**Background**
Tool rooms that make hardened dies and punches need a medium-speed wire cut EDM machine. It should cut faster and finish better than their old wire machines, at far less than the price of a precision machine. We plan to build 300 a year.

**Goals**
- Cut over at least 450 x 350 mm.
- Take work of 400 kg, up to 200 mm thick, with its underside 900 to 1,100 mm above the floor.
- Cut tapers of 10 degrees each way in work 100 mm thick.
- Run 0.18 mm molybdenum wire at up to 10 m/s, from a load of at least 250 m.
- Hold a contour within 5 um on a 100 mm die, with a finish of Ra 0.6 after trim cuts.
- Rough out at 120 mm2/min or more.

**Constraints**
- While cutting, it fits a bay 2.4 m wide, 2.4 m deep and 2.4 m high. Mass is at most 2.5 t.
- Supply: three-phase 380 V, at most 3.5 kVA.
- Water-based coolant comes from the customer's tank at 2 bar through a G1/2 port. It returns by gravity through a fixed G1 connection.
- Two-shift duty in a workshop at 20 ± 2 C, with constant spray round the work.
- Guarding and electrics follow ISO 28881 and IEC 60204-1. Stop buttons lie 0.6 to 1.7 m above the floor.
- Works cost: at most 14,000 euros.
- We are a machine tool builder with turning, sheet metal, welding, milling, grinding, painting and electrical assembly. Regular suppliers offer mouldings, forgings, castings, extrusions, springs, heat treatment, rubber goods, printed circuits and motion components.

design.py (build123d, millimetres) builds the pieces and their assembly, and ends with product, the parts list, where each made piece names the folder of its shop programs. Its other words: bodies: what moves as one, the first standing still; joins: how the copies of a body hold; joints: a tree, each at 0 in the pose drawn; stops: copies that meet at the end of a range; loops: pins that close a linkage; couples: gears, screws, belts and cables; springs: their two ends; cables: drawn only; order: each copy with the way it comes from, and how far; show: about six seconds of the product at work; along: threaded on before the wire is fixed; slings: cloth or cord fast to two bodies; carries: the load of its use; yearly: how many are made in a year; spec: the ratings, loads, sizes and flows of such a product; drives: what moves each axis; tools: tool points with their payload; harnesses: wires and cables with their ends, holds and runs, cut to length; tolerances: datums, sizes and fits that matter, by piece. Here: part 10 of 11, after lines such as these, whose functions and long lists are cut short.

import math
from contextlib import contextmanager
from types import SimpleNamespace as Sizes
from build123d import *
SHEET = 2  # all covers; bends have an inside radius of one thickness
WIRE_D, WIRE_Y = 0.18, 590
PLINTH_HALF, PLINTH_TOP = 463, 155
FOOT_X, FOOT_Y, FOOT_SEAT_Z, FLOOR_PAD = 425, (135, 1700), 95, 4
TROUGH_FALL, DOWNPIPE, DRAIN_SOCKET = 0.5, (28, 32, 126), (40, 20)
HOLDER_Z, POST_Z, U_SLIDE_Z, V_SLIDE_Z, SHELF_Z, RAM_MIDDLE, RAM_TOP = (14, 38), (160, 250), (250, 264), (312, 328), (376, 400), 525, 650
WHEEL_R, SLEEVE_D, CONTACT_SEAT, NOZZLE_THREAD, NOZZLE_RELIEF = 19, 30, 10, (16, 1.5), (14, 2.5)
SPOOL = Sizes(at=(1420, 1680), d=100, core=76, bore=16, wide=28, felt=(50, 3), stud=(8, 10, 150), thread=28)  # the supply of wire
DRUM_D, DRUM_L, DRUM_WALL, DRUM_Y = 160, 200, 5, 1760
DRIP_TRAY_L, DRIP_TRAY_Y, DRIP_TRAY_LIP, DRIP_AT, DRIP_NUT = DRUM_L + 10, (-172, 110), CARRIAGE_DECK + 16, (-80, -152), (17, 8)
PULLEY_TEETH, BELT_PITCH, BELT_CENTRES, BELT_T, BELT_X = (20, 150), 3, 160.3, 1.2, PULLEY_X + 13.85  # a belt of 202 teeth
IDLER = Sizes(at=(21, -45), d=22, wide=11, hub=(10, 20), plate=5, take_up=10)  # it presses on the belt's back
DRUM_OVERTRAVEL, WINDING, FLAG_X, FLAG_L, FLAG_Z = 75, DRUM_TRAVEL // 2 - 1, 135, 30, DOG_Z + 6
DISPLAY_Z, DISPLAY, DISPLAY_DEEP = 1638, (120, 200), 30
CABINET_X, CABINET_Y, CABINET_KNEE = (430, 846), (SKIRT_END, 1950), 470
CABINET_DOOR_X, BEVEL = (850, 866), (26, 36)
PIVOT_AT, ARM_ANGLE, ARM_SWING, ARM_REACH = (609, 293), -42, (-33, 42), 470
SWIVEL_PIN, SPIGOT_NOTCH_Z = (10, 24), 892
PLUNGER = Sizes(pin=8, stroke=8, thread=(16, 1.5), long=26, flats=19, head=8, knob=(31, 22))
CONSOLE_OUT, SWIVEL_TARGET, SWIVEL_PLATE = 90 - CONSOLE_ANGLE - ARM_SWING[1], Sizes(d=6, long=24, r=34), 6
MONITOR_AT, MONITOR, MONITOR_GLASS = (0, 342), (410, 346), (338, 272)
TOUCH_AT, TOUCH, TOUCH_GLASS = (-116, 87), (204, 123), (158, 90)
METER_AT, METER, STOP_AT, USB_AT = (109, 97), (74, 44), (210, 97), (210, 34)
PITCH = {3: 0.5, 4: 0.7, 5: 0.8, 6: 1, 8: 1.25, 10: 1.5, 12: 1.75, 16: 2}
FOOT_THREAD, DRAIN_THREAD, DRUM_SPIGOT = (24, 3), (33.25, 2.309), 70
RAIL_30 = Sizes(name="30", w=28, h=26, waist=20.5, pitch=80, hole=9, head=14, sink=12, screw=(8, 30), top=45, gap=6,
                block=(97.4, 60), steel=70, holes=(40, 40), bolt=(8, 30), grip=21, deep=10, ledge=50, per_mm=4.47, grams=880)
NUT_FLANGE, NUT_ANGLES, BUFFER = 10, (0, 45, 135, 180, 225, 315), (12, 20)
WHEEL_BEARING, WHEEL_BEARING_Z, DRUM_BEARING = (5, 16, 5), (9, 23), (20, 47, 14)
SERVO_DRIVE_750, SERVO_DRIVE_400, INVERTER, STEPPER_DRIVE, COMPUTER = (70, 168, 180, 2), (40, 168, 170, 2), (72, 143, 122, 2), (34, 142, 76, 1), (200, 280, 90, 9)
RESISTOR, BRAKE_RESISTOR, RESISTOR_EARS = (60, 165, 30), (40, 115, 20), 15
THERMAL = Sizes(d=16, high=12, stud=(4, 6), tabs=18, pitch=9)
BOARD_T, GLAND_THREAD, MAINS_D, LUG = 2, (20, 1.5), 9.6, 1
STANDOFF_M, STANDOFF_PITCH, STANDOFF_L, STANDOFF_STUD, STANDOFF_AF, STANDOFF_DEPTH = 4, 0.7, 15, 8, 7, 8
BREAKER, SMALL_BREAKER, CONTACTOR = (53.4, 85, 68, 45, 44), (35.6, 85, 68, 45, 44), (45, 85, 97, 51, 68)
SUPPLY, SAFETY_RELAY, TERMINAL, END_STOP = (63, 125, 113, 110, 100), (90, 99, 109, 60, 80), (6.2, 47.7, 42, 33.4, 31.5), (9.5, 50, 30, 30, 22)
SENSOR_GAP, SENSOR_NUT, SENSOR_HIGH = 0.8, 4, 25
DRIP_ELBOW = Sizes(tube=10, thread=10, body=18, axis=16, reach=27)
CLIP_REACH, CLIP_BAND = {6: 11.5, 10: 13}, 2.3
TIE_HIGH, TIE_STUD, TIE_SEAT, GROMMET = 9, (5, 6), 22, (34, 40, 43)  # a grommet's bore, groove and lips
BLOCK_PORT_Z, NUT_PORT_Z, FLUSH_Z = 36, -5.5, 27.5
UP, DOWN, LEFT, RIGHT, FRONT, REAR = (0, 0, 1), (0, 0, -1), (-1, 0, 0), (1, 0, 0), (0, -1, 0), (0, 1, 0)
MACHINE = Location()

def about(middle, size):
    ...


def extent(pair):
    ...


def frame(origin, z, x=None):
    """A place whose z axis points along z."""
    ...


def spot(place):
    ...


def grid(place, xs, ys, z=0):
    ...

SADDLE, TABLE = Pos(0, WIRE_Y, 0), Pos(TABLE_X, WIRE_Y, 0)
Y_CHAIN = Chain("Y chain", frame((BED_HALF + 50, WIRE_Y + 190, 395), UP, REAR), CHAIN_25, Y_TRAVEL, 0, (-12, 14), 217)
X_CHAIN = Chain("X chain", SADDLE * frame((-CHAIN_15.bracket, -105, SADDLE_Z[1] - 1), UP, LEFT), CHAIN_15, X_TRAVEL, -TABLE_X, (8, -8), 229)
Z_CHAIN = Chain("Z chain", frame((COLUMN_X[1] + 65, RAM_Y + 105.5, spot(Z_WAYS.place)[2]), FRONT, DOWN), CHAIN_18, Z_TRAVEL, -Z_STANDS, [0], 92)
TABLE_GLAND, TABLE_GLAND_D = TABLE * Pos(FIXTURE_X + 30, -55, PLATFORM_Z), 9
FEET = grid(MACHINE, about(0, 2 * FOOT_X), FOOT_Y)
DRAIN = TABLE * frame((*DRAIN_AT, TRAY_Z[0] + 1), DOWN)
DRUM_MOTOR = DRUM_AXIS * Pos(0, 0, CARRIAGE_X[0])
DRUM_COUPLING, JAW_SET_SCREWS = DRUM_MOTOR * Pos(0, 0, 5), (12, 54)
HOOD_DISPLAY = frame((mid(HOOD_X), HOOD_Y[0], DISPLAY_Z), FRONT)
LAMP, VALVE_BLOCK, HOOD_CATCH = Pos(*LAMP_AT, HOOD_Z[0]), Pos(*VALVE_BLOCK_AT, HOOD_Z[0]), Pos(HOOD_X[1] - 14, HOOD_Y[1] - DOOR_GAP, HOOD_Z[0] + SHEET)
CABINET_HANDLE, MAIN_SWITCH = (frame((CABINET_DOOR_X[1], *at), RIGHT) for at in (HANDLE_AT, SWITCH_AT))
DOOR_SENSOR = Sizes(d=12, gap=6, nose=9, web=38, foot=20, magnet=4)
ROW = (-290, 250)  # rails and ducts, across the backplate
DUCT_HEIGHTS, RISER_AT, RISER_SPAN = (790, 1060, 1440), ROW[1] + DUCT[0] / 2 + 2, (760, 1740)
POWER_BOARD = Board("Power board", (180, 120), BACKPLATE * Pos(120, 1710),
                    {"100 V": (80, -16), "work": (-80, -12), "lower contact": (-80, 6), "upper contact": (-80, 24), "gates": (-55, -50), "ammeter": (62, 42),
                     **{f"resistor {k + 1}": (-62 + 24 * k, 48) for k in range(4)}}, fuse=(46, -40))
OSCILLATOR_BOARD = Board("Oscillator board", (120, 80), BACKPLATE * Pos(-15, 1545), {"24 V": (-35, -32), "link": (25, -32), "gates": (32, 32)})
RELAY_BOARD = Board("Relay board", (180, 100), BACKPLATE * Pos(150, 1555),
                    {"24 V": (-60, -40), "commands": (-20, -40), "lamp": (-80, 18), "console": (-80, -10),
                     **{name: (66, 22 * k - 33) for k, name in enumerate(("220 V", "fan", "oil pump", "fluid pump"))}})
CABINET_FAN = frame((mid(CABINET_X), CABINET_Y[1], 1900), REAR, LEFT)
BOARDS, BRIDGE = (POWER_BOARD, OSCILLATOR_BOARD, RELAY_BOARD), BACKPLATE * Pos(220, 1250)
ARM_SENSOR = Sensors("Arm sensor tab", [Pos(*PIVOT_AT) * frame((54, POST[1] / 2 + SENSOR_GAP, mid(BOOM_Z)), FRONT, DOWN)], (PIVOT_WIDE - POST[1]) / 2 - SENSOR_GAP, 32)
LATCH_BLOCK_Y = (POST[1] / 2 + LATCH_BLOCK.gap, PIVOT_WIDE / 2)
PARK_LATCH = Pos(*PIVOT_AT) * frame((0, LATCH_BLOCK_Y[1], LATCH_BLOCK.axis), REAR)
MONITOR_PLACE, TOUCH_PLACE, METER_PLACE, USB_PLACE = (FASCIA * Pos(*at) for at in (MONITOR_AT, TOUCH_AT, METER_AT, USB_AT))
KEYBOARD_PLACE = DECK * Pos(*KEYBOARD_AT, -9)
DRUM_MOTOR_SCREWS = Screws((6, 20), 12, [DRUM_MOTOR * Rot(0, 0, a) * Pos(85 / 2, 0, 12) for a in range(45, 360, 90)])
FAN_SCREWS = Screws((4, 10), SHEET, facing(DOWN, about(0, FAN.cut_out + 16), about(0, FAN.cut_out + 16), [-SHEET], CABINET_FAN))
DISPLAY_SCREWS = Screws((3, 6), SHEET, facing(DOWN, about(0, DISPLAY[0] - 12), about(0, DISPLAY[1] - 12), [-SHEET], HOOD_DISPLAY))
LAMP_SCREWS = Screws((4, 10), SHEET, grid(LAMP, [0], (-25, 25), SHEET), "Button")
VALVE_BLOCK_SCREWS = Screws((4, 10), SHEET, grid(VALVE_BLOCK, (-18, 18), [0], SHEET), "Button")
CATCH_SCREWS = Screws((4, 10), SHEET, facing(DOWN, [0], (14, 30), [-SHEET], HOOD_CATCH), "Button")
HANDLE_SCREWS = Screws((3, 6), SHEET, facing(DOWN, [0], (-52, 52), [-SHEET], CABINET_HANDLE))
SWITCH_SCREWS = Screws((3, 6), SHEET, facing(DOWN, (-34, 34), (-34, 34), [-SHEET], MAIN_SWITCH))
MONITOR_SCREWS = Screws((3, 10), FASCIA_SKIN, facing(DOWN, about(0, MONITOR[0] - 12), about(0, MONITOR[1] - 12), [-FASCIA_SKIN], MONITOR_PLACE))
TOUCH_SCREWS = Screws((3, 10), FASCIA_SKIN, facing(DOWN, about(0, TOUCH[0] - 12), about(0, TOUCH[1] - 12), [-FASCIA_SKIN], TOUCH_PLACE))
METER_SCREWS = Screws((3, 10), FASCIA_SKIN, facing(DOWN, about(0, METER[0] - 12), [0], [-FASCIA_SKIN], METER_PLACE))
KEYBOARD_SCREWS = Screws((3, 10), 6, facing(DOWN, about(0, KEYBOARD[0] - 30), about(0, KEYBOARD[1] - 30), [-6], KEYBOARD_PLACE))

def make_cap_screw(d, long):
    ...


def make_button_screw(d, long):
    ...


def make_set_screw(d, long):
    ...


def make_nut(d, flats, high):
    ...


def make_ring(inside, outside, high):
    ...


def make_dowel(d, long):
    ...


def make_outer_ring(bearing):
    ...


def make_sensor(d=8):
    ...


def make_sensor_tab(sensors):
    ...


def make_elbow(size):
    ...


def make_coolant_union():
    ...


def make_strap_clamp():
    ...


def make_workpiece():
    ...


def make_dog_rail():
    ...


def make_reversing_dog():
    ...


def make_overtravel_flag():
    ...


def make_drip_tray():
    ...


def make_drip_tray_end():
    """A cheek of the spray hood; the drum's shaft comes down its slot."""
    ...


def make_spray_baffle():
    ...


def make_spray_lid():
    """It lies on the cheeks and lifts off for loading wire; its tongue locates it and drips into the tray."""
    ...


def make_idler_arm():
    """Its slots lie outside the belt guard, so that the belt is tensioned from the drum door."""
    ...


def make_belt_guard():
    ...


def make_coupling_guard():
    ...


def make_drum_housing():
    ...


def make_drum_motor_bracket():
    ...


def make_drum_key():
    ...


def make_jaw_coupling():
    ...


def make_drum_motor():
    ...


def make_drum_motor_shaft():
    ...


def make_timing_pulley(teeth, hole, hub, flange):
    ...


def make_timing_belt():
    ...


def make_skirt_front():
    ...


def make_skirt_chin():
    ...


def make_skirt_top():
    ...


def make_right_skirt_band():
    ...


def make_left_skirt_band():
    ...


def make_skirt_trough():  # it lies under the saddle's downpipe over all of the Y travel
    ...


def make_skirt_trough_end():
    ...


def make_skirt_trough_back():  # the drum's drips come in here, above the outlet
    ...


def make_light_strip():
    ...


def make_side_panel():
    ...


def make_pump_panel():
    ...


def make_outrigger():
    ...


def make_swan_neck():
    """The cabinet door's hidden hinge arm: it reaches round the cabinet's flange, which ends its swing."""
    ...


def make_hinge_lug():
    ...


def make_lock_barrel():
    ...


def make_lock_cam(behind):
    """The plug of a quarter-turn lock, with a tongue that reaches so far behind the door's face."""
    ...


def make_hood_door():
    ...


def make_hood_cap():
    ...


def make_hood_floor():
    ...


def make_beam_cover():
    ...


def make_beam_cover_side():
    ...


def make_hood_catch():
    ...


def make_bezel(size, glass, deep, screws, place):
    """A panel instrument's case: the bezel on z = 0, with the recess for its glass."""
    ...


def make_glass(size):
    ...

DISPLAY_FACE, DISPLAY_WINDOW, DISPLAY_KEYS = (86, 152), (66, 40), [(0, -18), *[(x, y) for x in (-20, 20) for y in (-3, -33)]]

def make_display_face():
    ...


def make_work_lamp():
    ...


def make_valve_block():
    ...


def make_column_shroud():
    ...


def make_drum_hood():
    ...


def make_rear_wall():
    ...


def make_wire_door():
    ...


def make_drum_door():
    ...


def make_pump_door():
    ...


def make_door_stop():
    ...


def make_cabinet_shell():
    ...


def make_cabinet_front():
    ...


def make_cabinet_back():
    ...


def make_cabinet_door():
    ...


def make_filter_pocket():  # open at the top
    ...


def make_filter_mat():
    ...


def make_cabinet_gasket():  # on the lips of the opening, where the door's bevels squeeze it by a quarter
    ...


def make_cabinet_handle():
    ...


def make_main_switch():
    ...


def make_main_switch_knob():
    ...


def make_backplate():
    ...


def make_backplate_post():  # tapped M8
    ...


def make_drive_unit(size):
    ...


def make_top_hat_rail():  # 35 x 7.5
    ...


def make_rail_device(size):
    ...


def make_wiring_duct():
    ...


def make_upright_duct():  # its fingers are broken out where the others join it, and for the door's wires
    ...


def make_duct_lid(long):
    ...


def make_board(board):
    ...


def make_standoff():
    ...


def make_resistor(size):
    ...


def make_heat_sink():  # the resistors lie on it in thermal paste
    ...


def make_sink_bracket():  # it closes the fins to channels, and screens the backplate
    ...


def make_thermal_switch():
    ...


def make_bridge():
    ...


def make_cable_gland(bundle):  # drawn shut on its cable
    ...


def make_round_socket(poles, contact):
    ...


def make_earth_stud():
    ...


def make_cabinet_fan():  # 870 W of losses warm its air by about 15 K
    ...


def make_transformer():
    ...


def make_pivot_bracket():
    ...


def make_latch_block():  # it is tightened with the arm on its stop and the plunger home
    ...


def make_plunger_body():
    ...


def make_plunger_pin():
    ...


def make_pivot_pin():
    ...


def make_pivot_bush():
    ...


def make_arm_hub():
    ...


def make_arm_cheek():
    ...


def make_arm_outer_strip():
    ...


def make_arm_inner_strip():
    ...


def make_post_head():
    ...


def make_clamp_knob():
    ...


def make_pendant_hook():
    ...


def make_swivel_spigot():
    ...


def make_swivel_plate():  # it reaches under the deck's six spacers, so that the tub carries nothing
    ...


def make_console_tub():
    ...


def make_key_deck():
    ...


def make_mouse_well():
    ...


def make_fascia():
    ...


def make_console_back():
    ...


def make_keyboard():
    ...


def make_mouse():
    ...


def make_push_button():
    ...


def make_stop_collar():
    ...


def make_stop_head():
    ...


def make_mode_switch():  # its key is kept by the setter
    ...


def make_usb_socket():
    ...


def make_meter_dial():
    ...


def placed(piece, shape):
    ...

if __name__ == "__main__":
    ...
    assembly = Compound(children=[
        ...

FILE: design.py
        *placed("Drum bearing outer ring", make_outer_ring(DRUM_BEARING)),  # Drum bearing outer ring
        *placed("Drum housing", make_drum_housing()),  # Drum housing
        *placed("Drum key", make_drum_key()),  # Drum key
        *placed("Drum coupling", make_jaw_coupling()),  # Drum coupling
        *placed("Drum motor bracket", make_drum_motor_bracket()),  # Drum motor bracket
        *placed("Drum motor", make_drum_motor()),  # Drum motor
        *placed("Drum motor shaft", make_drum_motor_shaft()),  # Drum motor shaft
        *placed("Small pulley", make_timing_pulley(PULLEY_TEETH[0], 8, 16, 2.3)),  # Small pulley
        *placed("Large pulley", make_timing_pulley(PULLEY_TEETH[1], 10, 28, -2)),  # Large pulley
        *placed("Timing belt", make_timing_belt()),  # Timing belt
        *placed("Idler arm", make_idler_arm()),  # Idler arm
        *placed("Idler hub", make_ring(5.1, *IDLER.hub)),  # Idler hub
        *placed("Idler roller", make_ring(IDLER.hub[0] + 0.1, IDLER.d, IDLER.wide)),  # Idler roller
        *placed("Dog rail", make_dog_rail()),  # Dog rail
        *placed("Reversing dog", make_reversing_dog()),  # Reversing dog
        *placed("Overtravel flag", make_overtravel_flag()),  # Overtravel flag
        *placed("Spacer 30", make_ring(4.3, 8, 30)),  # Spacer 30
        *placed("Belt guard", make_belt_guard()),  # Belt guard
        *placed("Coupling guard", make_coupling_guard()),  # Coupling guard
        *placed("Wire winding", make_ring(DRUM_D, DRUM_D + 2 * WIRE_D, WINDING)),  # Wire winding
        *placed("Pivot bracket", make_pivot_bracket()),  # Pivot bracket
        *placed("Arm hub", make_arm_hub()),  # Arm hub
        *placed("Arm outer strip", make_arm_outer_strip()),  # Arm outer strip
        *placed("Arm inner strip", make_arm_inner_strip()),  # Arm inner strip
        *placed("Arm cheek", make_arm_cheek()),  # Arm cheek
        *placed("Post head", make_post_head()),  # Post head
        *placed("Pivot bush", make_pivot_bush()),  # Pivot bush
        *placed("Pivot pin", make_pivot_pin()),  # Pivot pin
        *placed("Latch block", make_latch_block()),  # Latch block
        *placed("Plunger body", make_plunger_body()),  # Plunger body
        *placed("Plunger pin", make_plunger_pin()),  # Plunger pin
        *placed("Park sensor", make_sensor()),  # Park sensor
        *placed("Arm sensor tab", make_sensor_tab(ARM_SENSOR)),  # Arm sensor tab
        *placed("Pendant hook", make_pendant_hook()),  # Pendant hook
        *placed("Beam cover", make_beam_cover()),  # Beam cover
        *placed("Beam cover side", make_beam_cover_side()),  # Beam cover side
        *placed("Hood catch", make_hood_catch()),  # Hood catch
        *placed("Valve block", make_valve_block()),  # Valve block
        *placed("Hood door", make_hood_door()),  # Hood door
        *placed("Hood cap", make_hood_cap()),  # Hood cap
        *placed("Hood floor", make_hood_floor()),  # Hood floor
        *placed("Work lamp", make_work_lamp()),  # Work lamp
        *placed("Display case", make_bezel(DISPLAY, DISPLAY_FACE, DISPLAY_DEEP, DISPLAY_SCREWS, HOOD_DISPLAY)),  # Display case
        *placed("Display keypad", make_display_face()),  # Display keypad
        *placed("Display glass", make_glass(DISPLAY_WINDOW)),  # Display glass
        *placed("Cabinet shell", make_cabinet_shell()),  # Cabinet shell
        *placed("Backplate post", make_backplate_post()),  # Backplate post
        *placed("Cabinet front", make_cabinet_front()),  # Cabinet front

        *placed("Cabinet back", make_cabinet_back()),  # Cabinet back
        *placed("Cable gland", make_cable_gland(MAINS_D)),  # Cable gland
        *placed("Pump socket", make_round_socket(3, 2.5)),  # Pump socket
        *placed("Gland nut", make_nut(GLAND_THREAD[0], 26, 5)),  # Gland nut
        *placed("Earth stud", make_earth_stud()),  # Earth stud
        *placed("Swan neck", make_swan_neck()),  # Swan neck
        *placed("Hinge lug", make_hinge_lug()),  # Hinge lug
        *placed("Outrigger", make_outrigger()),  # Outrigger
        *placed("Skirt front", make_skirt_front()),  # Skirt front
        *placed("Skirt chin", make_skirt_chin()),  # Skirt chin
        *placed("Right skirt band", make_right_skirt_band()),  # Right skirt band
        *placed("Left skirt band", make_left_skirt_band()),  # Left skirt band
        *placed("Skirt top", make_skirt_top()),  # Skirt top
        *placed("Skirt trough", make_skirt_trough()),  # Skirt trough
        *placed("Skirt trough end", make_skirt_trough_end()),  # Skirt trough end
        *placed("Skirt trough back", make_skirt_trough_back()),  # Skirt trough back
        *placed("Drain socket", make_ring(DRAIN_THREAD[0], *DRAIN_SOCKET)),  # Drain socket
        *placed("Light strip", make_light_strip()),  # Light strip
        *placed("Side panel", make_side_panel()),  # Side panel
        *placed("Pump panel", make_pump_panel()),  # Pump panel
        *placed("Pump door", make_pump_door()),  # Pump door
        *placed("Rear wall", make_rear_wall()),  # Rear wall
        *placed("Drum hood", make_drum_hood()),  # Drum hood
        *placed("Column shroud", make_column_shroud()),  # Column shroud
        *placed("Door stop", make_door_stop()),  # Door stop
        *placed("Wire door", make_wire_door()),  # Wire door
        *placed("Lock barrel", make_lock_barrel()),  # Lock barrel
        *placed("Lock nut", make_nut(19, 24, 4)),  # Lock nut
        *placed("Lock cam", make_lock_cam(2 * SHEET + 0.1)),  # Lock cam
        *placed("Drum door", make_drum_door()),  # Drum door
        *placed("Coolant union", make_coolant_union()),  # Coolant union
        *placed("Union nut", make_nut(22, 27, 6)),  # Union nut
        *placed("Drip tray", make_drip_tray()),  # Drip tray
        *placed("Drip tray end", make_drip_tray_end()),  # Drip tray end
        *placed("Spray baffle", make_spray_baffle()),  # Spray baffle
        *placed("Spray lid", make_spray_lid()),  # Spray lid
        *placed("Weld nut M10", make_nut(DRIP_ELBOW.thread, *DRIP_NUT)),  # Weld nut M10
        *placed("Drip elbow", make_elbow(DRIP_ELBOW)),  # Drip elbow
        *placed("Transformer", make_transformer()),  # Transformer
        *placed("Backplate", make_backplate()),  # Backplate
        *placed("Servo drive 750 W", make_drive_unit(SERVO_DRIVE_750)),  # Servo drive 750 W
        *placed("Servo drive 400 W", make_drive_unit(SERVO_DRIVE_400)),  # Servo drive 400 W
        *placed("Drum inverter", make_drive_unit(INVERTER)),  # Drum inverter
        *placed("Stepper drive", make_drive_unit(STEPPER_DRIVE)),  # Stepper drive
        *placed("Control computer", make_drive_unit(COMPUTER)),  # Control computer
        *placed("Top-hat rail", make_top_hat_rail()),  # Top-hat rail
        *placed("Rail end stop", make_rail_device(END_STOP)),  # Rail end stop
        *placed("Terminal", make_rail_device(TERMINAL)),  # Terminal
        *placed("Earth terminal", make_rail_device(TERMINAL)),  # Earth terminal
        *placed("Breaker", make_rail_device(BREAKER)),  # Breaker
        *placed("Control breaker", make_rail_device(SMALL_BREAKER)),  # Control breaker
        *placed("Contactor", make_rail_device(CONTACTOR)),  # Contactor
        *placed("Safety relay", make_rail_device(SAFETY_RELAY)),  # Safety relay
        *placed("Control supply", make_rail_device(SUPPLY)),  # Control supply
        *placed("Wiring duct", make_wiring_duct()),  # Wiring duct
        *placed("Upright duct", make_upright_duct()),  # Upright duct
        *placed("Standoff", make_standoff()),  # Standoff
        *placed("Power board", make_board(POWER_BOARD)),  # Power board
        *placed("Oscillator board", make_board(OSCILLATOR_BOARD)),  # Oscillator board
        *placed("Relay board", make_board(RELAY_BOARD)),  # Relay board
        *placed("Heat sink", make_heat_sink()),  # Heat sink
        *placed("Sink bracket", make_sink_bracket()),  # Sink bracket
        *placed("Thermal switch", make_thermal_switch()),  # Thermal switch
        *placed("Stage resistor", make_resistor(RESISTOR)),  # Stage resistor
        *placed("Brake resistor", make_resistor(BRAKE_RESISTOR)),  # Brake resistor
        *placed("Rectifier bridge", make_bridge()),  # Rectifier bridge
        *placed("Cabinet fan", make_cabinet_fan()),  # Cabinet fan
        *placed("Duct lid", make_duct_lid(extent(ROW))),  # Duct lid
        *placed("Upright duct lid", make_duct_lid(extent(RISER_SPAN))),  # Upright duct lid
        *placed("Cabinet door", make_cabinet_door()),  # Cabinet door
        *placed("Cabinet gasket", make_cabinet_gasket()),  # Cabinet gasket
        *placed("Filter pocket", make_filter_pocket()),  # Filter pocket
        *placed("Filter mat", make_filter_mat()),  # Filter mat
        *placed("Cabinet handle", make_cabinet_handle()),  # Cabinet handle
        *placed("Cabinet lock cam", make_lock_cam(CABINET_DOOR_X[1] - CABINET_X[1] + SHEET + 0.1)),  # Cabinet lock cam
        *placed("Main switch", make_main_switch()),  # Main switch
        *placed("Main switch knob", make_main_switch_knob()),  # Main switch knob
        *placed("Fascia", make_fascia()),  # Fascia
        *placed("Monitor", make_bezel(MONITOR, MONITOR_GLASS, 50, MONITOR_SCREWS, MONITOR_PLACE)),  # Monitor
        *placed("Monitor glass", make_glass(MONITOR_GLASS)),  # Monitor glass
        *placed("Touch screen", make_bezel(TOUCH, TOUCH_GLASS, 34, TOUCH_SCREWS, TOUCH_PLACE)),  # Touch screen
        *placed("Touch glass", make_glass(TOUCH_GLASS)),  # Touch glass
        *placed("Ammeter", make_bezel(METER, [size - 12 for size in METER], 30, METER_SCREWS, METER_PLACE)),  # Ammeter
        *placed("Ammeter dial", make_meter_dial()),  # Ammeter dial
        *placed("Push button", make_push_button()),  # Push button
        *placed("Push button nut", make_nut(12, 14, 2.5)),  # Push button nut
        *placed("Stop button collar", make_stop_collar()),  # Stop button collar
        *placed("Stop button head", make_stop_head()),  # Stop button head
        *placed("Stop button nut", make_nut(22, 27, 6)),  # Stop button nut
        *placed("USB socket", make_usb_socket()),  # USB socket
        *placed("Key deck", make_key_deck()),  # Key deck
        *placed("Mouse well", make_mouse_well()),  # Mouse well
        *placed("Keyboard", make_keyboard()),  # Keyboard
        *placed("Spacer 48", make_ring(5.3, 10, 48)),  # Spacer 48
        *placed("Console tub", make_console_tub()),  # Console tub
        *placed("Pendant socket", make_round_socket(8, 1)),  # Pendant socket
        *placed("Mode switch", make_mode_switch()),  # Mode switch
        *placed("Swivel plate", make_swivel_plate()),  # Swivel plate
        *placed("Swivel spigot", make_swivel_spigot()),  # Swivel spigot
        *placed("Clamp knob", make_clamp_knob()),  # Clamp knob
        *placed("Console back", make_console_back()),  # Console back
        *placed("Mouse", make_mouse()),  # Mouse
        *placed("Workpiece", make_workpiece()),  # Workpiece
        *placed("Strap clamp", make_strap_clamp()),  # Strap clamp
        *placed("Button screw M4x6", make_button_screw(4, 6)),  # Button screw M4x6
        *placed("Button screw M4x10", make_button_screw(4, 10)),  # Button screw M4x10
        *placed("Button screw M4x12", make_button_screw(4, 12)),  # Button screw M4x12
        *placed("Button screw M5x10", make_button_screw(5, 10)),  # Button screw M5x10
        *placed("Button screw M5x25", make_button_screw(5, 25)),  # Button screw M5x25
        *placed("Button screw M6x12", make_button_screw(6, 12)),  # Button screw M6x12
        *placed("Cap screw M3x6", make_cap_screw(3, 6)),  # Cap screw M3x6
        *placed("Cap screw M3x10", make_cap_screw(3, 10)),  # Cap screw M3x10
        *placed("Cap screw M3x12", make_cap_screw(3, 12)),  # Cap screw M3x12
        *placed("Cap screw M4x10", make_cap_screw(4, 10)),  # Cap screw M4x10
        *placed("Cap screw M4x14", make_cap_screw(4, 14)),  # Cap screw M4x14
        *placed("Cap screw M4x16", make_cap_screw(4, 16)),  # Cap screw M4x16
        *placed("Cap screw M4x20", make_cap_screw(4, 20)),  # Cap screw M4x20
        *placed("Cap screw M4x25", make_cap_screw(4, 25)),  # Cap screw M4x25
        *placed("Cap screw M4x30", make_cap_screw(4, 30)),  # Cap screw M4x30
        *placed("Cap screw M4x40", make_cap_screw(4, 40)),  # Cap screw M4x40
        *placed("Cap screw M5x16", make_cap_screw(5, 16)),  # Cap screw M5x16
        *placed("Cap screw M5x20", make_cap_screw(5, 20)),  # Cap screw M5x20
        *placed("Cap screw M5x25", make_cap_screw(5, 25)),  # Cap screw M5x25
        *placed("Cap screw M5x70", make_cap_screw(5, 70)),  # Cap screw M5x70
        *placed("Cap screw M6x14", make_cap_screw(6, 14)),  # Cap screw M6x14
        *placed("Cap screw M6x16", make_cap_screw(6, 16)),  # Cap screw M6x16
        *placed("Cap screw M6x20", make_cap_screw(6, 20)),  # Cap screw M6x20
        *placed("Cap screw M6x25", make_cap_screw(6, 25)),  # Cap screw M6x25
        *placed("Cap screw M6x35", make_cap_screw(6, 35)),  # Cap screw M6x35
        *placed("Cap screw M6x45", make_cap_screw(6, 45)),  # Cap screw M6x45
        *placed("Cap screw M6x50", make_cap_screw(6, 50)),  # Cap screw M6x50
        *placed("Cap screw M8x16", make_cap_screw(8, 16)),  # Cap screw M8x16
        *placed("Cap screw M8x30", make_cap_screw(8, 30)),  # Cap screw M8x30
        *placed("Cap screw M8x35", make_cap_screw(8, 35)),  # Cap screw M8x35
        *placed("Cap screw M8x45", make_cap_screw(8, 45)),  # Cap screw M8x45
        *placed("Cap screw M8x65", make_cap_screw(8, 65)),  # Cap screw M8x65
        *placed("Cap screw M10x20", make_cap_screw(10, 20)),  # Cap screw M10x20
        *placed("Cap screw M10x40", make_cap_screw(10, 40)),  # Cap screw M10x40
        *placed("Cap screw M10x60", make_cap_screw(10, 60)),  # Cap screw M10x60
        *placed("Cap screw M12x35", make_cap_screw(12, 35)),  # Cap screw M12x35
        *placed("Cap screw M12x45", make_cap_screw(12, 45)),  # Cap screw M12x45
        *placed("Cap screw M16x70", make_cap_screw(16, 70)),  # Cap screw M16x70
        *placed("Dowel 10x24", make_dowel(*SWIVEL_PIN)),  # Dowel 10x24
        *placed("Dowel 6x16", make_dowel(6, 16)),  # Dowel 6x16
        *placed("Dowel 6x24", make_dowel(SWIVEL_TARGET.d, SWIVEL_TARGET.long)),  # Dowel 6x24
        *placed("Dowel 8x40", make_dowel(8, 40)),  # Dowel 8x40
        *placed("Dowel 10x40", make_dowel(10, 40)),  # Dowel 10x40
        *placed("Dowel 12x60", make_dowel(12, 60)),  # Dowel 12x60
        *placed("Set screw M4x4", make_set_screw(4, 4)),  # Set screw M4x4
        *placed("Set screw M5x6", make_set_screw(5, 6)),  # Set screw M5x6
    ])


# ================================================================ the product
def made(material, finish, **more):
    return {"material": material, "finish": finish, **more}


def bought(name, material=None, finish=None, grams=None, **more):
    return {"bought": name, **({"material": material, "finish": finish, "grams": round(grams, 1)} if material else {}), **more}


def steel_grams(inside, outside, long):
    return 0.0078 * math.pi / 4 * (outside ** 2 - inside ** 2) * long


def thread(male, d, pitch, start, end, place=MACHINE):
    return {"male": male, "d": d, "pitch": pitch, "from": spot(place * Pos(0, 0, start)), "to": spot(place * Pos(0, 0, end))}


def tapped(screws, place):
    return [thread(False, screws.d, PITCH[screws.d], -screws.grip, -screws.long - 0.5, seat) for seat in screws.seen_from(place)]


def pulley_thread(hole, hub):
    return thread(False, 4, PITCH[4], hole / 2, hub / 2, frame((0, 0, 4), REAR))


def guideway_pieces(ways):
    rail, name = ways.rail, f"profile rail and carriage {ways.rail.name}, standard, {ways.long} long"
    holes = [thread(False, rail.bolt[0], PITCH[rail.bolt[0]], rail.top, rail.top - rail.deep, at) for at in grid(MACHINE, about(0, rail.holes[0]), about(0, rail.holes[1]))]
    if rail is RAIL_30:
        holes.append(thread(False, 6, 1, 0, -7, frame((rail.block[0] / 2, 0, BLOCK_PORT_Z), RIGHT)))
    return {ways.name + " rail": bought(name, "bearing steel", "ground steel", rail.per_mm * ways.long),
            ways.name + " block": bought(name, "bearing steel", "ground steel", rail.grams, threads=holes)}


def feed_pieces(feed):
    kit, support, motor, long = feed.kit, feed.kit.support, feed.kit.motor, 2 * feed.reach
    name, fixed, free = f"{kit.name}, thread {long:g} long", f"fixed screw support BK{support.bore}", f"free screw support BF{support.bore}"
    ends = [thread(True, kit.d, kit.lead, 0, long), thread(True, support.bore, 1, -support.journal, 14 - support.journal)]
    port = thread(False, 6, 1, 0, -7, frame((-kit.flange[1] / 2, 0, NUT_PORT_Z), LEFT))
    family = {"fixed support": bought(fixed, "steel C45", BLACKENED, support.grams[0]),
              "thrust bearings": bought(fixed, "bearing steel", "ground steel", support.grams[1]),
              "free support": bought(free, "steel C45", BLACKENED, support.grams[2]),
              "tail bearing": bought(free, "bearing steel", "ground steel", support.grams[3]),
              "lock nut": bought(f"precision lock nut M{support.bore} x 1", "alloy steel 42CrMo4", BLACKENED, steel_grams(support.bore, *support.lock_nut), threads=[thread(False, support.bore, 1, 0, support.lock_nut[1])]),
              "circlip": bought(f"external circlip {support.bearing[0]}", "spring steel", BLACKENED, steel_grams(support.clip[0], support.clip[0] + 4, support.clip[1]), flexible=True)}
    if motor:
        family |= {"motor": bought(motor.name, "aluminium and steel", BLACK, motor.grams[0], threads=[] if motor.flange else tapped(feed.motor_screws, feed.motor)),
                   "motor shaft": bought(motor.name, "steel C45", "steel", motor.grams[1]),
                   "coupling": bought(f"bellows coupling with clamp hubs {motor.coupling[0]} x {motor.coupling[1]}, bores {kit.end[0]} and {motor.shaft[0]}", "aluminium", "aluminium", motor.grams[2])}
    return {feed.name + " screw": bought(name, "bearing steel", "bright steel", steel_grams(0, kit.d, long + 30), threads=ends),
            feed.name + " nut": bought(name, *(("bearing steel", "grey steel") if motor else ("bronze CuSn12", "bronze")), kit.grams, threads=[thread(False, kit.d, kit.lead, -NUT_FLANGE, kit.nut[1] - NUT_FLANGE), port]),
            **{f"{kit.family} {piece}": entry for piece, entry in family.items()}}


IRON, STEEL, SHEET_STEEL, ALUMINIUM, ACETAL = "cast iron GJL-300", "mild steel S235", "steel DC01", "aluminium 6061-T6", "acetal (POM)"
SILVER, DARK, BLACK, ROSE, LAMINATE = "#c4c5c7 paint", "#2c2c2b paint", "black paint", "#c49c94 paint", "#b3a98a plastic"
ANODISED, BLACKENED = "aluminium", "blackened steel"
DRUM_MOTOR_NAME = "three-phase flange motor, frame 71 B14, 0.37 kW, 1370 rpm, 230/400 V"
HINGE_NAME, IDLER_NAME = "weld-on butt hinge with stop 48 x 60", "smooth belt idler 22 x 11 on sealed ball bearings, bore 5"
DISPLAY_NAME, MONITOR_NAME, TOUCH_NAME = "keypad display 24 V 3 W", "panel monitor 17 inch with USB hub, 24 V 20 W", "touch panel 7 inch with five inputs, 24 V 6 W"
SWITCH_NAME, STOP_NAME = "main switch 25 A, 3-pole, lockable", "emergency stop button 22 mm, 40 mm head, metal collar, pull release, 2 NC, 24 V 3 A"
PLUNGER_NAME = "spring-loaded indexing plunger M16 x 1.5, pin 8, stroke 8, with knob and rest position"

PIECES = {
    "Bed": made(IRON, DARK, threads=[thread(False, *FOOT_THREAD, FOOT_SEAT_Z, PLINTH_TOP, foot) for foot in FEET]),
    "Saddle": made(IRON, DARK),
    "Column": made(IRON, DARK),
    "Drum base": made(IRON, DARK),
    "Table": made(IRON, SILVER, threads=[thread(False, *DRAIN_THREAD, 0, -20, TABLE.inverse() * DRAIN), thread(False, *GLAND_THREAD, 0, -13, TABLE.inverse() * TABLE_GLAND)]),
    "Lower arm": made(IRON, SILVER),
    "Ram": made(IRON, SILVER),
    "Drum carriage": made(IRON, SILVER),
    "Drum housing": made(IRON, SILVER),
    "Drum motor bracket": made(IRON, SILVER),
    "Pivot bracket": made("ductile iron", SILVER),
    "Levelling foot": bought("conical levelling foot M24, base 104", "cast iron", BLACK, 1900, threads=[thread(True, *FOOT_THREAD, 74, 150)]),
    "Floor pad": made("rubber NBR", "#6b6660 rubber"),
    "Drain spout": bought("hose tail G1 male, 32 mm", "brass CW617N", "brass", 160, threads=[thread(True, *DRAIN_THREAD, 0, -16)]),
    "Drain socket": bought("weld-on half socket G1, 40 x 20", STEEL, SILVER, 70, threads=[thread(False, *DRAIN_THREAD, DRAIN_SOCKET[1], 0)]),
    "Saddle trough": made(SHEET_STEEL, SILVER),
    "Saddle trough end": made(SHEET_STEEL, SILVER),
    "Downpipe": made(STEEL, SILVER),
    "Skirt trough": made(SHEET_STEEL, SILVER),
    "Skirt trough end": made(SHEET_STEEL, SILVER),
    "Skirt trough back": made(SHEET_STEEL, SILVER),
    "Left way bellows": bought("bellows way cover 538 x 52, 88 to 610 long", "rubber coated fabric", "black rubber", 900, flexible=True),
    "Right way bellows": bought("bellows way cover 538 x 52, 88 to 610 long", "rubber coated fabric", "black rubber", 900, flexible=True),
    "Table nut housing": made("steel C45", BLACKENED),
    "Table motor bracket": made(ALUMINIUM, ANODISED),
    "Z nut housing": made("steel C45", BLACKENED),
    "Z motor bracket": made(ALUMINIUM, ANODISED),
    "Taper nut housing": made(ALUMINIUM, ANODISED),
    "Taper motor bracket": made(ALUMINIUM, ANODISED),
    "Traverse nut housing": made("steel C45", BLACKENED),
    "Buffer": bought("rubber buffer 12 x 20, stud M4", "rubber PU", "black rubber", 5, threads=[thread(True, 4, 0.7, 0, -8)]),
    "Limit sensor": bought("inductive proximity sensor M8 x 50, flush, 1.5 mm, PNP NC 24 V, plug M8", "brass, nickel plated", "nickel", 12, threads=[thread(True, 8, 1, 0, -35)]),
    "Sensor nut": bought("ISO4035 M8x1"),
    "Sensor bracket": made(SHEET_STEEL, "zinc steel"),
    "Dog rail": made(SHEET_STEEL, "zinc steel"),
    "Reversing dog": made(SHEET_STEEL, "zinc steel"),
    "Overtravel flag": made(SHEET_STEEL, "zinc steel"),
    "Arm sensor tab": made(SHEET_STEEL, "zinc steel"),
    "Long sensor tab": made(SHEET_STEEL, "zinc steel"),
    "Short sensor tab": made(SHEET_STEEL, "zinc steel"),
    "Belt guard": made(SHEET_STEEL, SILVER),
    "Coupling guard": made(SHEET_STEEL, SILVER),
    "Lube pump": bought("way oil pump with timer and a second, metered outlet, 2 L tank, 230 V 25 W, 15 bar", "aluminium and clear abs", "grey plastic", 2600),
    **{chain.name: bought(f"drag chain {chain.size.inside[0]} x {chain.size.inside[1]} inside, R {chain.size.r}, travel {chain.travel}", "PA6-GF30", "black plastic",
                          chain.size.per_mm * (2 * (chain.run + chain.size.bracket) + math.pi * chain.size.r - chain.stands)) for chain in (Y_CHAIN, X_CHAIN, Z_CHAIN)},
    "Y chain tray": made(STEEL, "zinc steel"),
    "Z chain tray": made(STEEL, "zinc steel"),
    "Y chain carrier": made(STEEL, "zinc steel"),
    "Z chain carrier": made(STEEL, "zinc steel"),
    "Oil manifold": bought("oil manifold, 8 ports for 4 mm tube, with five metering units 0.1 ml and plugs, 15 bar", "brass CW617N", "brass", 210),
    "Oil elbow": bought("push-in elbow M6, 4 mm tube, swivelling, all metal, 20 bar", "brass", "nickel", 12, threads=[thread(True, 6, 1, 0, -5)]),
    "Long oil elbow": bought("extended push-in elbow M6, 4 mm tube, swivelling, all metal, 20 bar", "brass", "nickel", 18, threads=[thread(True, 6, 1, 0, -5)]),
    "Grease nipple": bought("flush grease nipple M6, 90 degrees", "steel C45", "zinc steel", 6, threads=[thread(True, 6, 1, 0, -5)]),
    "Coolant elbow": bought("push-in elbow M6, 6 mm tube, swivelling, 10 bar", "brass", "nickel", 8, threads=[thread(True, 6, 1, 0, -5)]),
    "Drip tray": made("stainless steel 304", "stainless steel"),
    "Drip tray end": made("stainless steel 304", "stainless steel"),
    "Spray baffle": made("stainless steel 304", "stainless steel"),
    "Spray lid": made("stainless steel 304", "stainless steel"),
    "Weld nut M10": bought("hexagon weld nut M10 x 1", "stainless steel 304", "stainless steel", 10, threads=[thread(False, DRIP_ELBOW.thread, 1, 0, DRIP_NUT[1])]),
    "Drip elbow": bought("push-in elbow M10 x 1, 10 mm tube, swivelling, 10 bar", "brass", "nickel", 24, threads=[thread(True, DRIP_ELBOW.thread, 1, 0, -5)]),
    "Coolant union": bought("bulkhead fitting G1/2 female to 10 mm tube, 10 bar", "brass CW617N", "nickel", 110, threads=[thread(True, 22, 1.5, -SHEET, -14), thread(False, 20.96, 1.814, 18, 3)]),
    "Union nut": bought("panel nut M22 x 1.5", "brass C360", "nickel", 12, threads=[thread(False, 22, 1.5, 0, 6)]),
    **{f"P-clip {d}": bought(f"cushioned loop clamp for {d} mm, hole 5.3", "zinc steel", "zinc steel", 3 + 0.35 * d) for d in CLIP_REACH},
    "Tie mount": bought("cable tie mount 15, stud M5", "PA6", "black plastic", 2, threads=[thread(True, TIE_STUD[0], PITCH[TIE_STUD[0]], 0, -TIE_STUD[1])]),
    "Grommet": bought("grommet with slit diaphragm, bore 34, for a hole of 40 in 2 mm", "rubber NBR", "black rubber", 6),
    "Screw cap": bought("push-in blanking cap for a hole of 15, head 18", "rubber NBR", "black rubber", 1.5),
    "Dowel 10x24": bought("ISO2338 10x24"),
    "Dowel 12x60": bought("ISO2338 12x60"),
    "Insulating pad": made("G10 laminate", LAMINATE),
    "Head post": made("G10 laminate", LAMINATE),
    "Contact post": made("G10 laminate", LAMINATE),
    "Drum end": made("G10 laminate", LAMINATE),
    "Guide holder": made("G10 laminate", LAMINATE, threads=[thread(False, *NOZZLE_THREAD, HOLDER_Z[0], 24)]),
    "Nozzle": made(ACETAL, "white plastic", threads=[thread(True, *NOZZLE_THREAD, HOLDER_Z[0] + NOZZLE_RELIEF[1], 22.5)]),
    "Fixture rail": made("stainless steel 420", "ground steel"),
    "Fixture bar": made("stainless steel 420", "ground steel"),
    "Strap clamp": made("stainless steel 420", "ground steel"),
    "Workpiece": bought("die plate 260 x 540 x 16", "tool steel D2", "ground steel", 14800, prop=True),
    "V slide": made(ALUMINIUM, ANODISED),
    "U slide": made(ALUMINIUM, ANODISED),
    "Head plate": made(ALUMINIUM, ANODISED),
    "Wheel bracket": made(ALUMINIUM, ANODISED),
    "Top wheel arm": made(ALUMINIUM, ANODISED),
    "Splash shield": made("aluminium 5052-H32", BLACK),
    "Wire guide": bought("diamond wire guide 0.19, M8", "stainless steel 304", "stainless steel", 8, threads=[thread(True, 8, 1.25, 31, HOLDER_Z[1])]),
    "Contact block": bought("carbide contact block 12 x 12 x 6", "tungsten carbide", "grey steel", 12),
    "Guide wheel": made("stainless steel 440C", "ground steel"),
    "Wheel seat": made("brass C360", "brass"),
    "Wheel spacer": made("stainless steel 303", "stainless steel"),
    "Wheel sleeve": made(ACETAL, "white plastic"),
    "Wheel cap": made(ACETAL, "white plastic"),
    "Wheel bearing inner ring": bought("BEARING 625"),
    "Wheel bearing outer ring": bought("BEARING 625"),
    "Drum bearing inner ring": bought("BEARING 6204"),
    "Drum bearing outer ring": bought("BEARING 6204"),
    "Tension guide": made("brass C360", "brass"),
    "Tension bolt": made("stainless steel 303", "stainless steel"),
    "Tension head": made(ALUMINIUM, ANODISED),
    "Tension spring": made("stainless steel 304", "stainless steel"),
    "Tension washer": bought("large washer M8, 24 x 2", "stainless steel 304", "stainless steel", 6),
    "Spool stud": bought("stud DIN 939 M8 x 150", "stainless steel 304", "stainless steel", 60,
                         threads=[thread(True, 8, PITCH[8], 0, -SPOOL.stud[1]), thread(True, 8, PITCH[8], SPOOL.stud[2] - SPOOL.thread, SPOOL.stud[2])]),
    "Spool hub": made(ACETAL, "white plastic"),
    "Spool felt": bought("felt washer 16 x 50 x 3", "felt", "light grey felt", 2),
    "Wire spool": bought("spool of molybdenum wire 0.18, 2000 m", "ABS", "blue plastic", 580),
    "Knurled nut": bought("flat knurled nut DIN 467 M8", "stainless steel 303", "stainless steel", 35, threads=[thread(False, 8, PITCH[8], 0, 8)]),
    "Drum shell": made("stainless steel 304", "ground steel"),
    "Drum shaft": made("steel C45", "ground steel"),
    "Drum key": bought("parallel key 5 x 5 x 20", "steel C45", "steel", 4),
    "Drum coupling": bought("jaw coupling 19, 40 x 66, bore 14, 17 N m", "steel C45", BLACKENED, 480, threads=[thread(False, 5, PITCH[5], 9.3, 20, frame((0, 0, z), REAR)) for z in JAW_SET_SCREWS]),
    "Drum motor": bought(DRUM_MOTOR_NAME, "aluminium", "grey paint", 5780, threads=tapped(DRUM_MOTOR_SCREWS, DRUM_MOTOR)),
    "Drum motor shaft": bought(DRUM_MOTOR_NAME, "steel C45", "steel", 220),
    "Small pulley": bought("timing pulley HTD 3M, 20 teeth, 9 mm belt, bore 8", "aluminium 6061", "aluminium", 10, threads=[pulley_thread(8, 16)]),
    "Large pulley": bought("timing pulley HTD 3M, 150 teeth, without flanges, 9 mm belt, bore 10", "aluminium 6061", "aluminium", 540, threads=[pulley_thread(10, 28)]),
    "Timing belt": bought("timing belt round-tooth 3 mm, 9 wide, endless, 606 long, 202 teeth", "rubber CR", "black rubber", 14),
    "Idler arm": made(STEEL, "zinc steel"),
    "Idler hub": bought(IDLER_NAME, "bearing steel", "steel", 9),
    "Idler roller": bought(IDLER_NAME, "bearing steel", "steel", 22),
    "Wire winding": bought("molybdenum wire 0.18, half of a length of 298 m", "molybdenum", "grey steel", 39),
    "Skirt front": made(SHEET_STEEL, SILVER),
    "Skirt chin": made(SHEET_STEEL, SILVER),
    "Skirt top": made(SHEET_STEEL, SILVER),
    "Right skirt band": made(SHEET_STEEL, SILVER),
    "Left skirt band": made(SHEET_STEEL, SILVER),
    "Side panel": made(SHEET_STEEL, SILVER),
    "Pump panel": made(SHEET_STEEL, SILVER),
    "Pump door": made(SHEET_STEEL, SILVER),
    "Saddle cover": made(SHEET_STEEL, SILVER),
    "Saddle cover back": made(SHEET_STEEL, SILVER),
    "Saddle cover top": made(SHEET_STEEL, SILVER),
    "Cover cleat": made(SHEET_STEEL, SILVER),
    "Guard frame": made(SHEET_STEEL, SILVER),
    "Guard front": made(SHEET_STEEL, SILVER),
    "Guard rear": made(SHEET_STEEL, SILVER),
    "Guard door": made(SHEET_STEEL, SILVER),
    "Gutter rim": made(SHEET_STEEL, SILVER),
    "Door lip": made(SHEET_STEEL, SILVER),
    "Side door lip": made(SHEET_STEEL, SILVER),
    "Door stiffener": made(SHEET_STEEL, SILVER),
    "Hinge gusset": made(STEEL, SILVER),
    "Side door": made(SHEET_STEEL, SILVER),
    "Hood door": made(SHEET_STEEL, SILVER),
    "Hood cap": made(SHEET_STEEL, SILVER),
    "Hood floor": made(SHEET_STEEL, SILVER),
    "Beam cover": made(SHEET_STEEL, SILVER),
    "Beam cover side": made(SHEET_STEEL, SILVER),
    "Bulkhead": made(SHEET_STEEL, SILVER),
    "Column shroud": made(SHEET_STEEL, SILVER),
    "Drum hood": made(SHEET_STEEL, SILVER),
    "Rear wall": made(SHEET_STEEL, SILVER),
    "Wire door": made(SHEET_STEEL, SILVER),
    "Drum door": made(SHEET_STEEL, SILVER),
    "Door stop": made(SHEET_STEEL, SILVER),
    "Cabinet shell": made(SHEET_STEEL, SILVER),
    "Cabinet front": made(SHEET_STEEL, SILVER),
    "Cabinet back": made(SHEET_STEEL, SILVER),
    "Cabinet door": made(SHEET_STEEL, SILVER),
    "Pendant hook": made(SHEET_STEEL, SILVER),
    "Console tub": made(SHEET_STEEL, SILVER),
    "Console back": made(SHEET_STEEL, SILVER),
    "Outrigger": made(SHEET_STEEL, DARK),
    "Light strip": made("acrylic", "#9c1f33 plastic"),
    "Sight pane": made("acrylic", "#34363a plastic"),
    "Door seal": made("rubber NBR", "black rubber"),
    "Side door seal": made("rubber NBR", "black rubber"),
    "Guard latch": made(ALUMINIUM, ANODISED),
    "Shoulder screw": bought("shoulder screw 8 x 8, M6", "stainless steel 304", "stainless steel", 10, threads=[thread(True, 6, 1, 0, -10)]),
    "Wave washer": bought("DIN137 M8"),
    "Seal plate": made("stainless steel 304", "stainless steel"),
    "Seal guide": made("UHMW-PE", "white plastic"),
    "Arm wiper": made("rubber NBR", "black rubber"),
    "Arm cover": made("stainless steel 304", "stainless steel"),
    "Tube post": made("G10 laminate", LAMINATE),
    "Threading tube": made("G10 laminate", LAMINATE),
    "Threading funnel": made(ACETAL, "white plastic"),
    "Wire wiper": made("felt", "light grey felt"),
    "Hinge fixed leaf": bought(HINGE_NAME, STEEL, SILVER, 50),
    "Hinge door leaf": bought(HINGE_NAME, STEEL, SILVER, 35),
    "Lock barrel": bought("quarter-turn lock 19, cam 46", "zinc", "chrome", 30, threads=[thread(True, 19, 1, -SHEET, -14)]),
    "Lock cam": bought("quarter-turn lock 19, cam 46", "zinc", "chrome", 40),
    "Lock nut": bought("panel nut M19 x 1", "zinc", "zinc steel", 5, threads=[thread(False, 19, 1, 0, 4)]),
    "Hood catch": bought("magnetic catch 40 N", "PA6", "black plastic", 25, threads=tapped(CATCH_SCREWS, HOOD_CATCH)),
    "Display case": bought(DISPLAY_NAME, "ABS", "#c9c8b8 plastic", 450, threads=tapped(DISPLAY_SCREWS, HOOD_DISPLAY)),
    "Display keypad": bought(DISPLAY_NAME, "PC", "#3a3a38 plastic", 30),
    "Display glass": bought(DISPLAY_NAME, "glass", "#75767c plastic", 20),
    "Work lamp": bought("LED work lamp 24 V 6 W, IP67", "aluminium", BLACK, 350, threads=tapped(LAMP_SCREWS, LAMP)),
    "Valve block": bought("twin needle valve block, 6 bar", "aluminium", ANODISED, 260, threads=tapped(VALVE_BLOCK_SCREWS, VALVE_BLOCK)),
    "Cabinet handle": bought("flush cabinet handle with lock 32 x 130", "zinc", "chrome", 170, threads=tapped(HANDLE_SCREWS, CABINET_HANDLE)),
    "Cabinet lock cam": bought("flush cabinet handle with lock 32 x 130", "zinc", "chrome", 40),
    "Main switch": bought(SWITCH_NAME, "PA6", "#77747a plastic", 220, threads=tapped(SWITCH_SCREWS, MAIN_SWITCH)),
    "Main switch knob": bought(SWITCH_NAME, "PA6", "#7a1c24 plastic", 20),
    "Backplate": made("galvanised steel DX51D", "zinc steel"),
    "Backplate post": made(STEEL, SILVER),
    "Swan neck": made(STEEL, SILVER),
    "Hinge lug": made(STEEL, SILVER),
    "Dowel 6x16": bought("ISO2338 6x16"),
    "Dowel 6x24": bought("ISO2338 6x24"),
    "Servo drive 750 W": bought("servo drive 0.75 kW, 230 V, 5.5 A, with STO, 70 x 168 x 180", "PC-ABS V0", "black plastic", 1500),
    "Servo drive 400 W": bought("servo drive 0.4 kW, 230 V, 2.8 A, with STO and a brake switch for an outside supply, 40 x 168 x 170", "PC-ABS V0", "black plastic", 1000),
    "Drum inverter": bought("frequency inverter 0.37 kW, 230 V, 2.4 A, with STO and brake chopper, 72 x 143 x 122", "PC-ABS V0", "dark grey plastic", 900),
    "Stepper drive": bought("two-phase microstep driver 24 V 2.2 A, 34 x 142 x 76", "PC-ABS V0", "black plastic", 280),
    "Control computer": bought("fanless industrial computer with five-axis motion card, 24 V 40 W", "aluminium", "dark grey paint", 3000),
    "Top-hat rail": bought("top-hat rail 35 x 7.5, 540 long", STEEL, "zinc steel", 200),
    "Terminal": bought("feed-through terminal 4 mm2, 800 V 32 A", "PA6-GF30 V0", "light grey plastic", 9),
    "Rail end stop": bought("screw clamp end stop for 35 mm rail", "PA6-GF30 V0", "light grey plastic", 10),
    "Breaker": bought("circuit breaker 3-pole D10 400 V", "PA6-GF30 V0", "light grey plastic", 204),  # it bears the inrush of transformer and reservoirs
    "Control breaker": bought("residual current breaker with overcurrent trip, 2-pole C4, 30 mA type A, 230 V", "PA6-GF30 V0", "light grey plastic", 190),
    "Contactor": bought("contactor 3-pole 18 A with NC mirror contact, coil 24 V DC", "PA6-GF30 V0", "light grey plastic", 254),
    "Safety relay": bought("configurable two-channel safety relay 24 V 8 W, 36 inputs, 12 outputs with off-delay, two feedback loops, monitored reset", "PA6-GF30 V0", "light grey plastic", 540),
    "Control supply": bought("rail power supply 24 V 10 A 240 W", "PA6-GF30 V0", "light grey plastic", 900),
    "Wiring duct": bought("slotted wiring duct 40 x 60, 540 long", "PVC", "grey plastic", 140),
    "Upright duct": bought("slotted wiring duct 40 x 60, 980 long", "PVC", "grey plastic", 240),
    "Duct lid": bought("snap-on duct lid 40, 540 long", "PVC", "grey plastic", 48),
    "Upright duct lid": bought("snap-on duct lid 40, 980 long", "PVC", "grey plastic", 87),
    "Earth terminal": bought("earth terminal 4 mm2, bonded to its rail", "PA6-GF30 V0", "#8fb52e plastic", 13),
    **{board.name: made("FR4", "green") for board in BOARDS},
    "Standoff": bought("male-female hexagon standoff M4 x 15 + 8, 7 across flats, brass", "brass", "brass", 5.4,
                       threads=[thread(True, 4, PITCH[4], -1.5 * PITCH[4], -STANDOFF_STUD), thread(False, 4, PITCH[4], STANDOFF_L, STANDOFF_L - STANDOFF_DEPTH)]),
    "Heat sink": made("aluminium 6063-T6", "aluminium"),
    "Sink bracket": made("galvanised steel DX51D", "zinc steel"),
    "Thermal switch": bought("bimetal thermal switch, opens at 110 C, 24 V 2 A, stud M4, tabs 6.3", "brass and bakelite", "black plastic", 10, threads=[thread(True, 4, PITCH[4], 0, -THERMAL.stud[1])]),
    "Stage resistor": bought("aluminium-housed resistor 10 ohm 200 W, low inductance, with leads, 165 x 60 x 30", "aluminium", "aluminium", 430),
    "Brake resistor": bought("aluminium-housed resistor 250 ohm 60 W, with leads, 115 x 40 x 20", "aluminium", "aluminium", 140),
    "Rectifier bridge": bought("three-phase bridge rectifier 35 A 400 V, metal case 28.5 x 28.5, tabs 6.3", "aluminium", "aluminium", 20),
    "Cable gland": bought("cable gland M20 x 1.5, cable 6 to 12 mm, nylon, IP68", "PA6", "light grey plastic", 10, threads=[thread(True, *GLAND_THREAD, -SHEET, -10)]),
    "Table gland": bought("cable gland M20 x 1.5 with an insert for four cables, nylon, IP68", "PA6", "black plastic", 10, threads=[thread(True, *GLAND_THREAD, 0, -10)]),

    "Door sensor": bought("coded magnetic safety switch M12 x 50, 2 NO contacts 24 V, IP67, plug M8", "stainless steel 303", "nickel", 25, threads=[thread(True, DOOR_SENSOR.d, 1, 0, -35)]),
    "Door sensor nut": bought("thin nut M12 x 1, 17 x 4", "brass C360", "nickel", 4.5, threads=[thread(False, DOOR_SENSOR.d, 1, 0, SENSOR_NUT)]),
    "Door magnet": bought("coded magnet 12 x 4 for the safety switch, potted", "PA6", "black plastic", 2),
    "Door sensor bracket": made(SHEET_STEEL, SILVER),
    "Pump socket": bought("round panel socket M20, 2 poles and earth, 250 V 10 A", "zinc", "nickel", 30, threads=[thread(True, *GLAND_THREAD, -SHEET, -14)]),
    "Gland nut": bought("locknut M20 x 1.5, nylon", "PA6", "light grey plastic", 2, threads=[thread(False, *GLAND_THREAD, 0, 5)]),
    "Earth stud": bought("flanged earth weld stud M6 x 12", STEEL, "copper", 5, threads=[thread(True, 6, PITCH[6], 2, 14)]),
    "Tie base": bought("self-adhesive cable tie base 28 x 28", "PA6", "black plastic", 2.5),
    "Cabinet gasket": bought("self-adhesive soft EPDM foam wedge strip 6 x 5.8 to 8.6, 4.7 m", "foam", "black rubber", 30),
    "Filter pocket": made(SHEET_STEEL, SILVER),
    "Filter mat": bought("air filter mat G3, 520 x 160 x 10", "foam", "white plastic", 20),
    "Cabinet fan": bought("screw-on exhaust filter fan, cut-out 224, 230 m3/h, 230 V 40 W", "ABS", "light grey plastic", 2200, threads=tapped(FAN_SCREWS, CABINET_FAN)),
    "Transformer": bought("three-phase transformer 3 kVA, 380 V to 220 V with star point and 75 V, and a single-phase control winding 220 V 3 A", "electrical steel M400-50A", "grey paint", 30000),
    "Arm hub": made(STEEL, SILVER),
    "Arm cheek": made(STEEL, SILVER),
    "Arm outer strip": made(STEEL, SILVER),
    "Arm inner strip": made(STEEL, SILVER),
    "Post head": made(STEEL, SILVER),
    "Swivel spigot": made(STEEL, SILVER),
    "Swivel plate": made(STEEL, SILVER),
    "Pivot pin": made("steel C45", BLACKENED),
    "Latch block": made("steel C45", BLACKENED, threads=[thread(False, *PLUNGER.thread, 0, -extent(LATCH_BLOCK_Y), Pos(*PIVOT_AT).inverse() * PARK_LATCH)]),
    "Plunger body": bought(PLUNGER_NAME, "steel C45", BLACKENED, 45, threads=[thread(True, *PLUNGER.thread, 0, -PLUNGER.long)]),
    "Plunger pin": bought(PLUNGER_NAME, "steel and PA6", "black plastic", 32),
    "Park sensor": bought("inductive safety sensor M8 x 50, flush, 1.5 mm, two self-testing outputs PNP NO 24 V, plug M8", "brass, nickel plated", "nickel", 12, threads=[thread(True, 8, 1, 0, -35)]),
    "Pivot bush": bought("flanged sintered bush 30 x 36 x 23", "sintered bronze", "bronze", 60),
    "Clamp knob": bought("star knob 32, screw M8 x 16", "PA6", "black plastic", 20, threads=[thread(True, 8, 1.25, 0, 16)]),
    "Fascia": made(ALUMINIUM, ROSE),
    "Key deck": made(ALUMINIUM, ROSE),
    "Mouse well": made("ABS", ROSE),
    "Spacer 48": bought("spacer sleeve 5.3 x 10 x 48", "aluminium", "aluminium", 7),
    "Spacer 30": bought("spacer sleeve 4.3 x 8 x 30", "aluminium", "aluminium", 3),
    "Monitor": bought(MONITOR_NAME, "ABS", "black plastic", 3200, threads=tapped(MONITOR_SCREWS, MONITOR_PLACE)),
    "Monitor glass": bought(MONITOR_NAME, "glass", "#55575a plastic", 400),
    "Touch screen": bought(TOUCH_NAME, "ABS", "#3f87c4 plastic", 500, threads=tapped(TOUCH_SCREWS, TOUCH_PLACE)),
    "Touch glass": bought(TOUCH_NAME, "glass", "#4f5658 plastic", 60),
    "Ammeter": bought("moving-coil panel ammeter 10 A", "ABS", "black plastic", 70, threads=tapped(METER_SCREWS, METER_PLACE)),
    "Ammeter dial": bought("moving-coil panel ammeter 10 A", "acrylic", "white plastic", 10),
    "Push button": bought("panel push button 12 mm, 24 V 2 A", "stainless steel 304", "stainless steel", 10, threads=[thread(True, 12, 0.75, 0, -14)]),
    "Push button nut": bought("panel nut M12 x 0.75", "brass C360", "nickel", 1.2, threads=[thread(False, 12, 0.75, 0, 2.5)]),
    "Stop button collar": bought(STOP_NAME, "PA6", "chrome", 45, threads=[thread(True, 22, 1, 0, -16)]),
    "Stop button head": bought(STOP_NAME, "PA6", "#b5302e plastic", 15),
    "Stop button nut": bought("panel nut M22 x 1", "PA6", "black plastic", 3, threads=[thread(False, 22, 1, 0, 6)]),
    "Mode switch": bought("key switch 22 mm, two positions, 2 NO, 24 V 2 A", "PA6", "chrome", 45, threads=[thread(True, 22, 1, 0, -16)]),
    "Pendant socket": bought("round panel socket M20, 8 poles, 30 V 2 A", "zinc", "nickel", 30, threads=[thread(True, *GLAND_THREAD, -SHEET, -14)]),
    "USB socket": bought("panel USB-A socket", "PVC", "black plastic", 15),
    "Keyboard": bought("compact USB keyboard 300 x 126", "ABS", "black plastic", 350, threads=tapped(KEYBOARD_SCREWS, KEYBOARD_PLACE)),
    "Mouse": bought("cordless mouse", "ABS", "black plastic", 85),
    "Thin nut M24": bought("ISO4035 M24"),
    "Lock nut M4": bought("ISO10511 M4"),
    "Clinch nut M5": bought("CLINCH M5"),
    "Washer M4": bought("ISO7089 M4"),
    "Nut M6": bought("ISO4032 M6"),
    "Nut M8": bought("ISO4032 M8"),
    "Set screw M4x4": bought("ISO4026 M4x4"),
    "Set screw M5x6": bought("ISO4026 M5x6"),
    "Dowel 8x40": bought("ISO2338 8x40"),
    "Dowel 10x40": bought("ISO2338 10x40"),
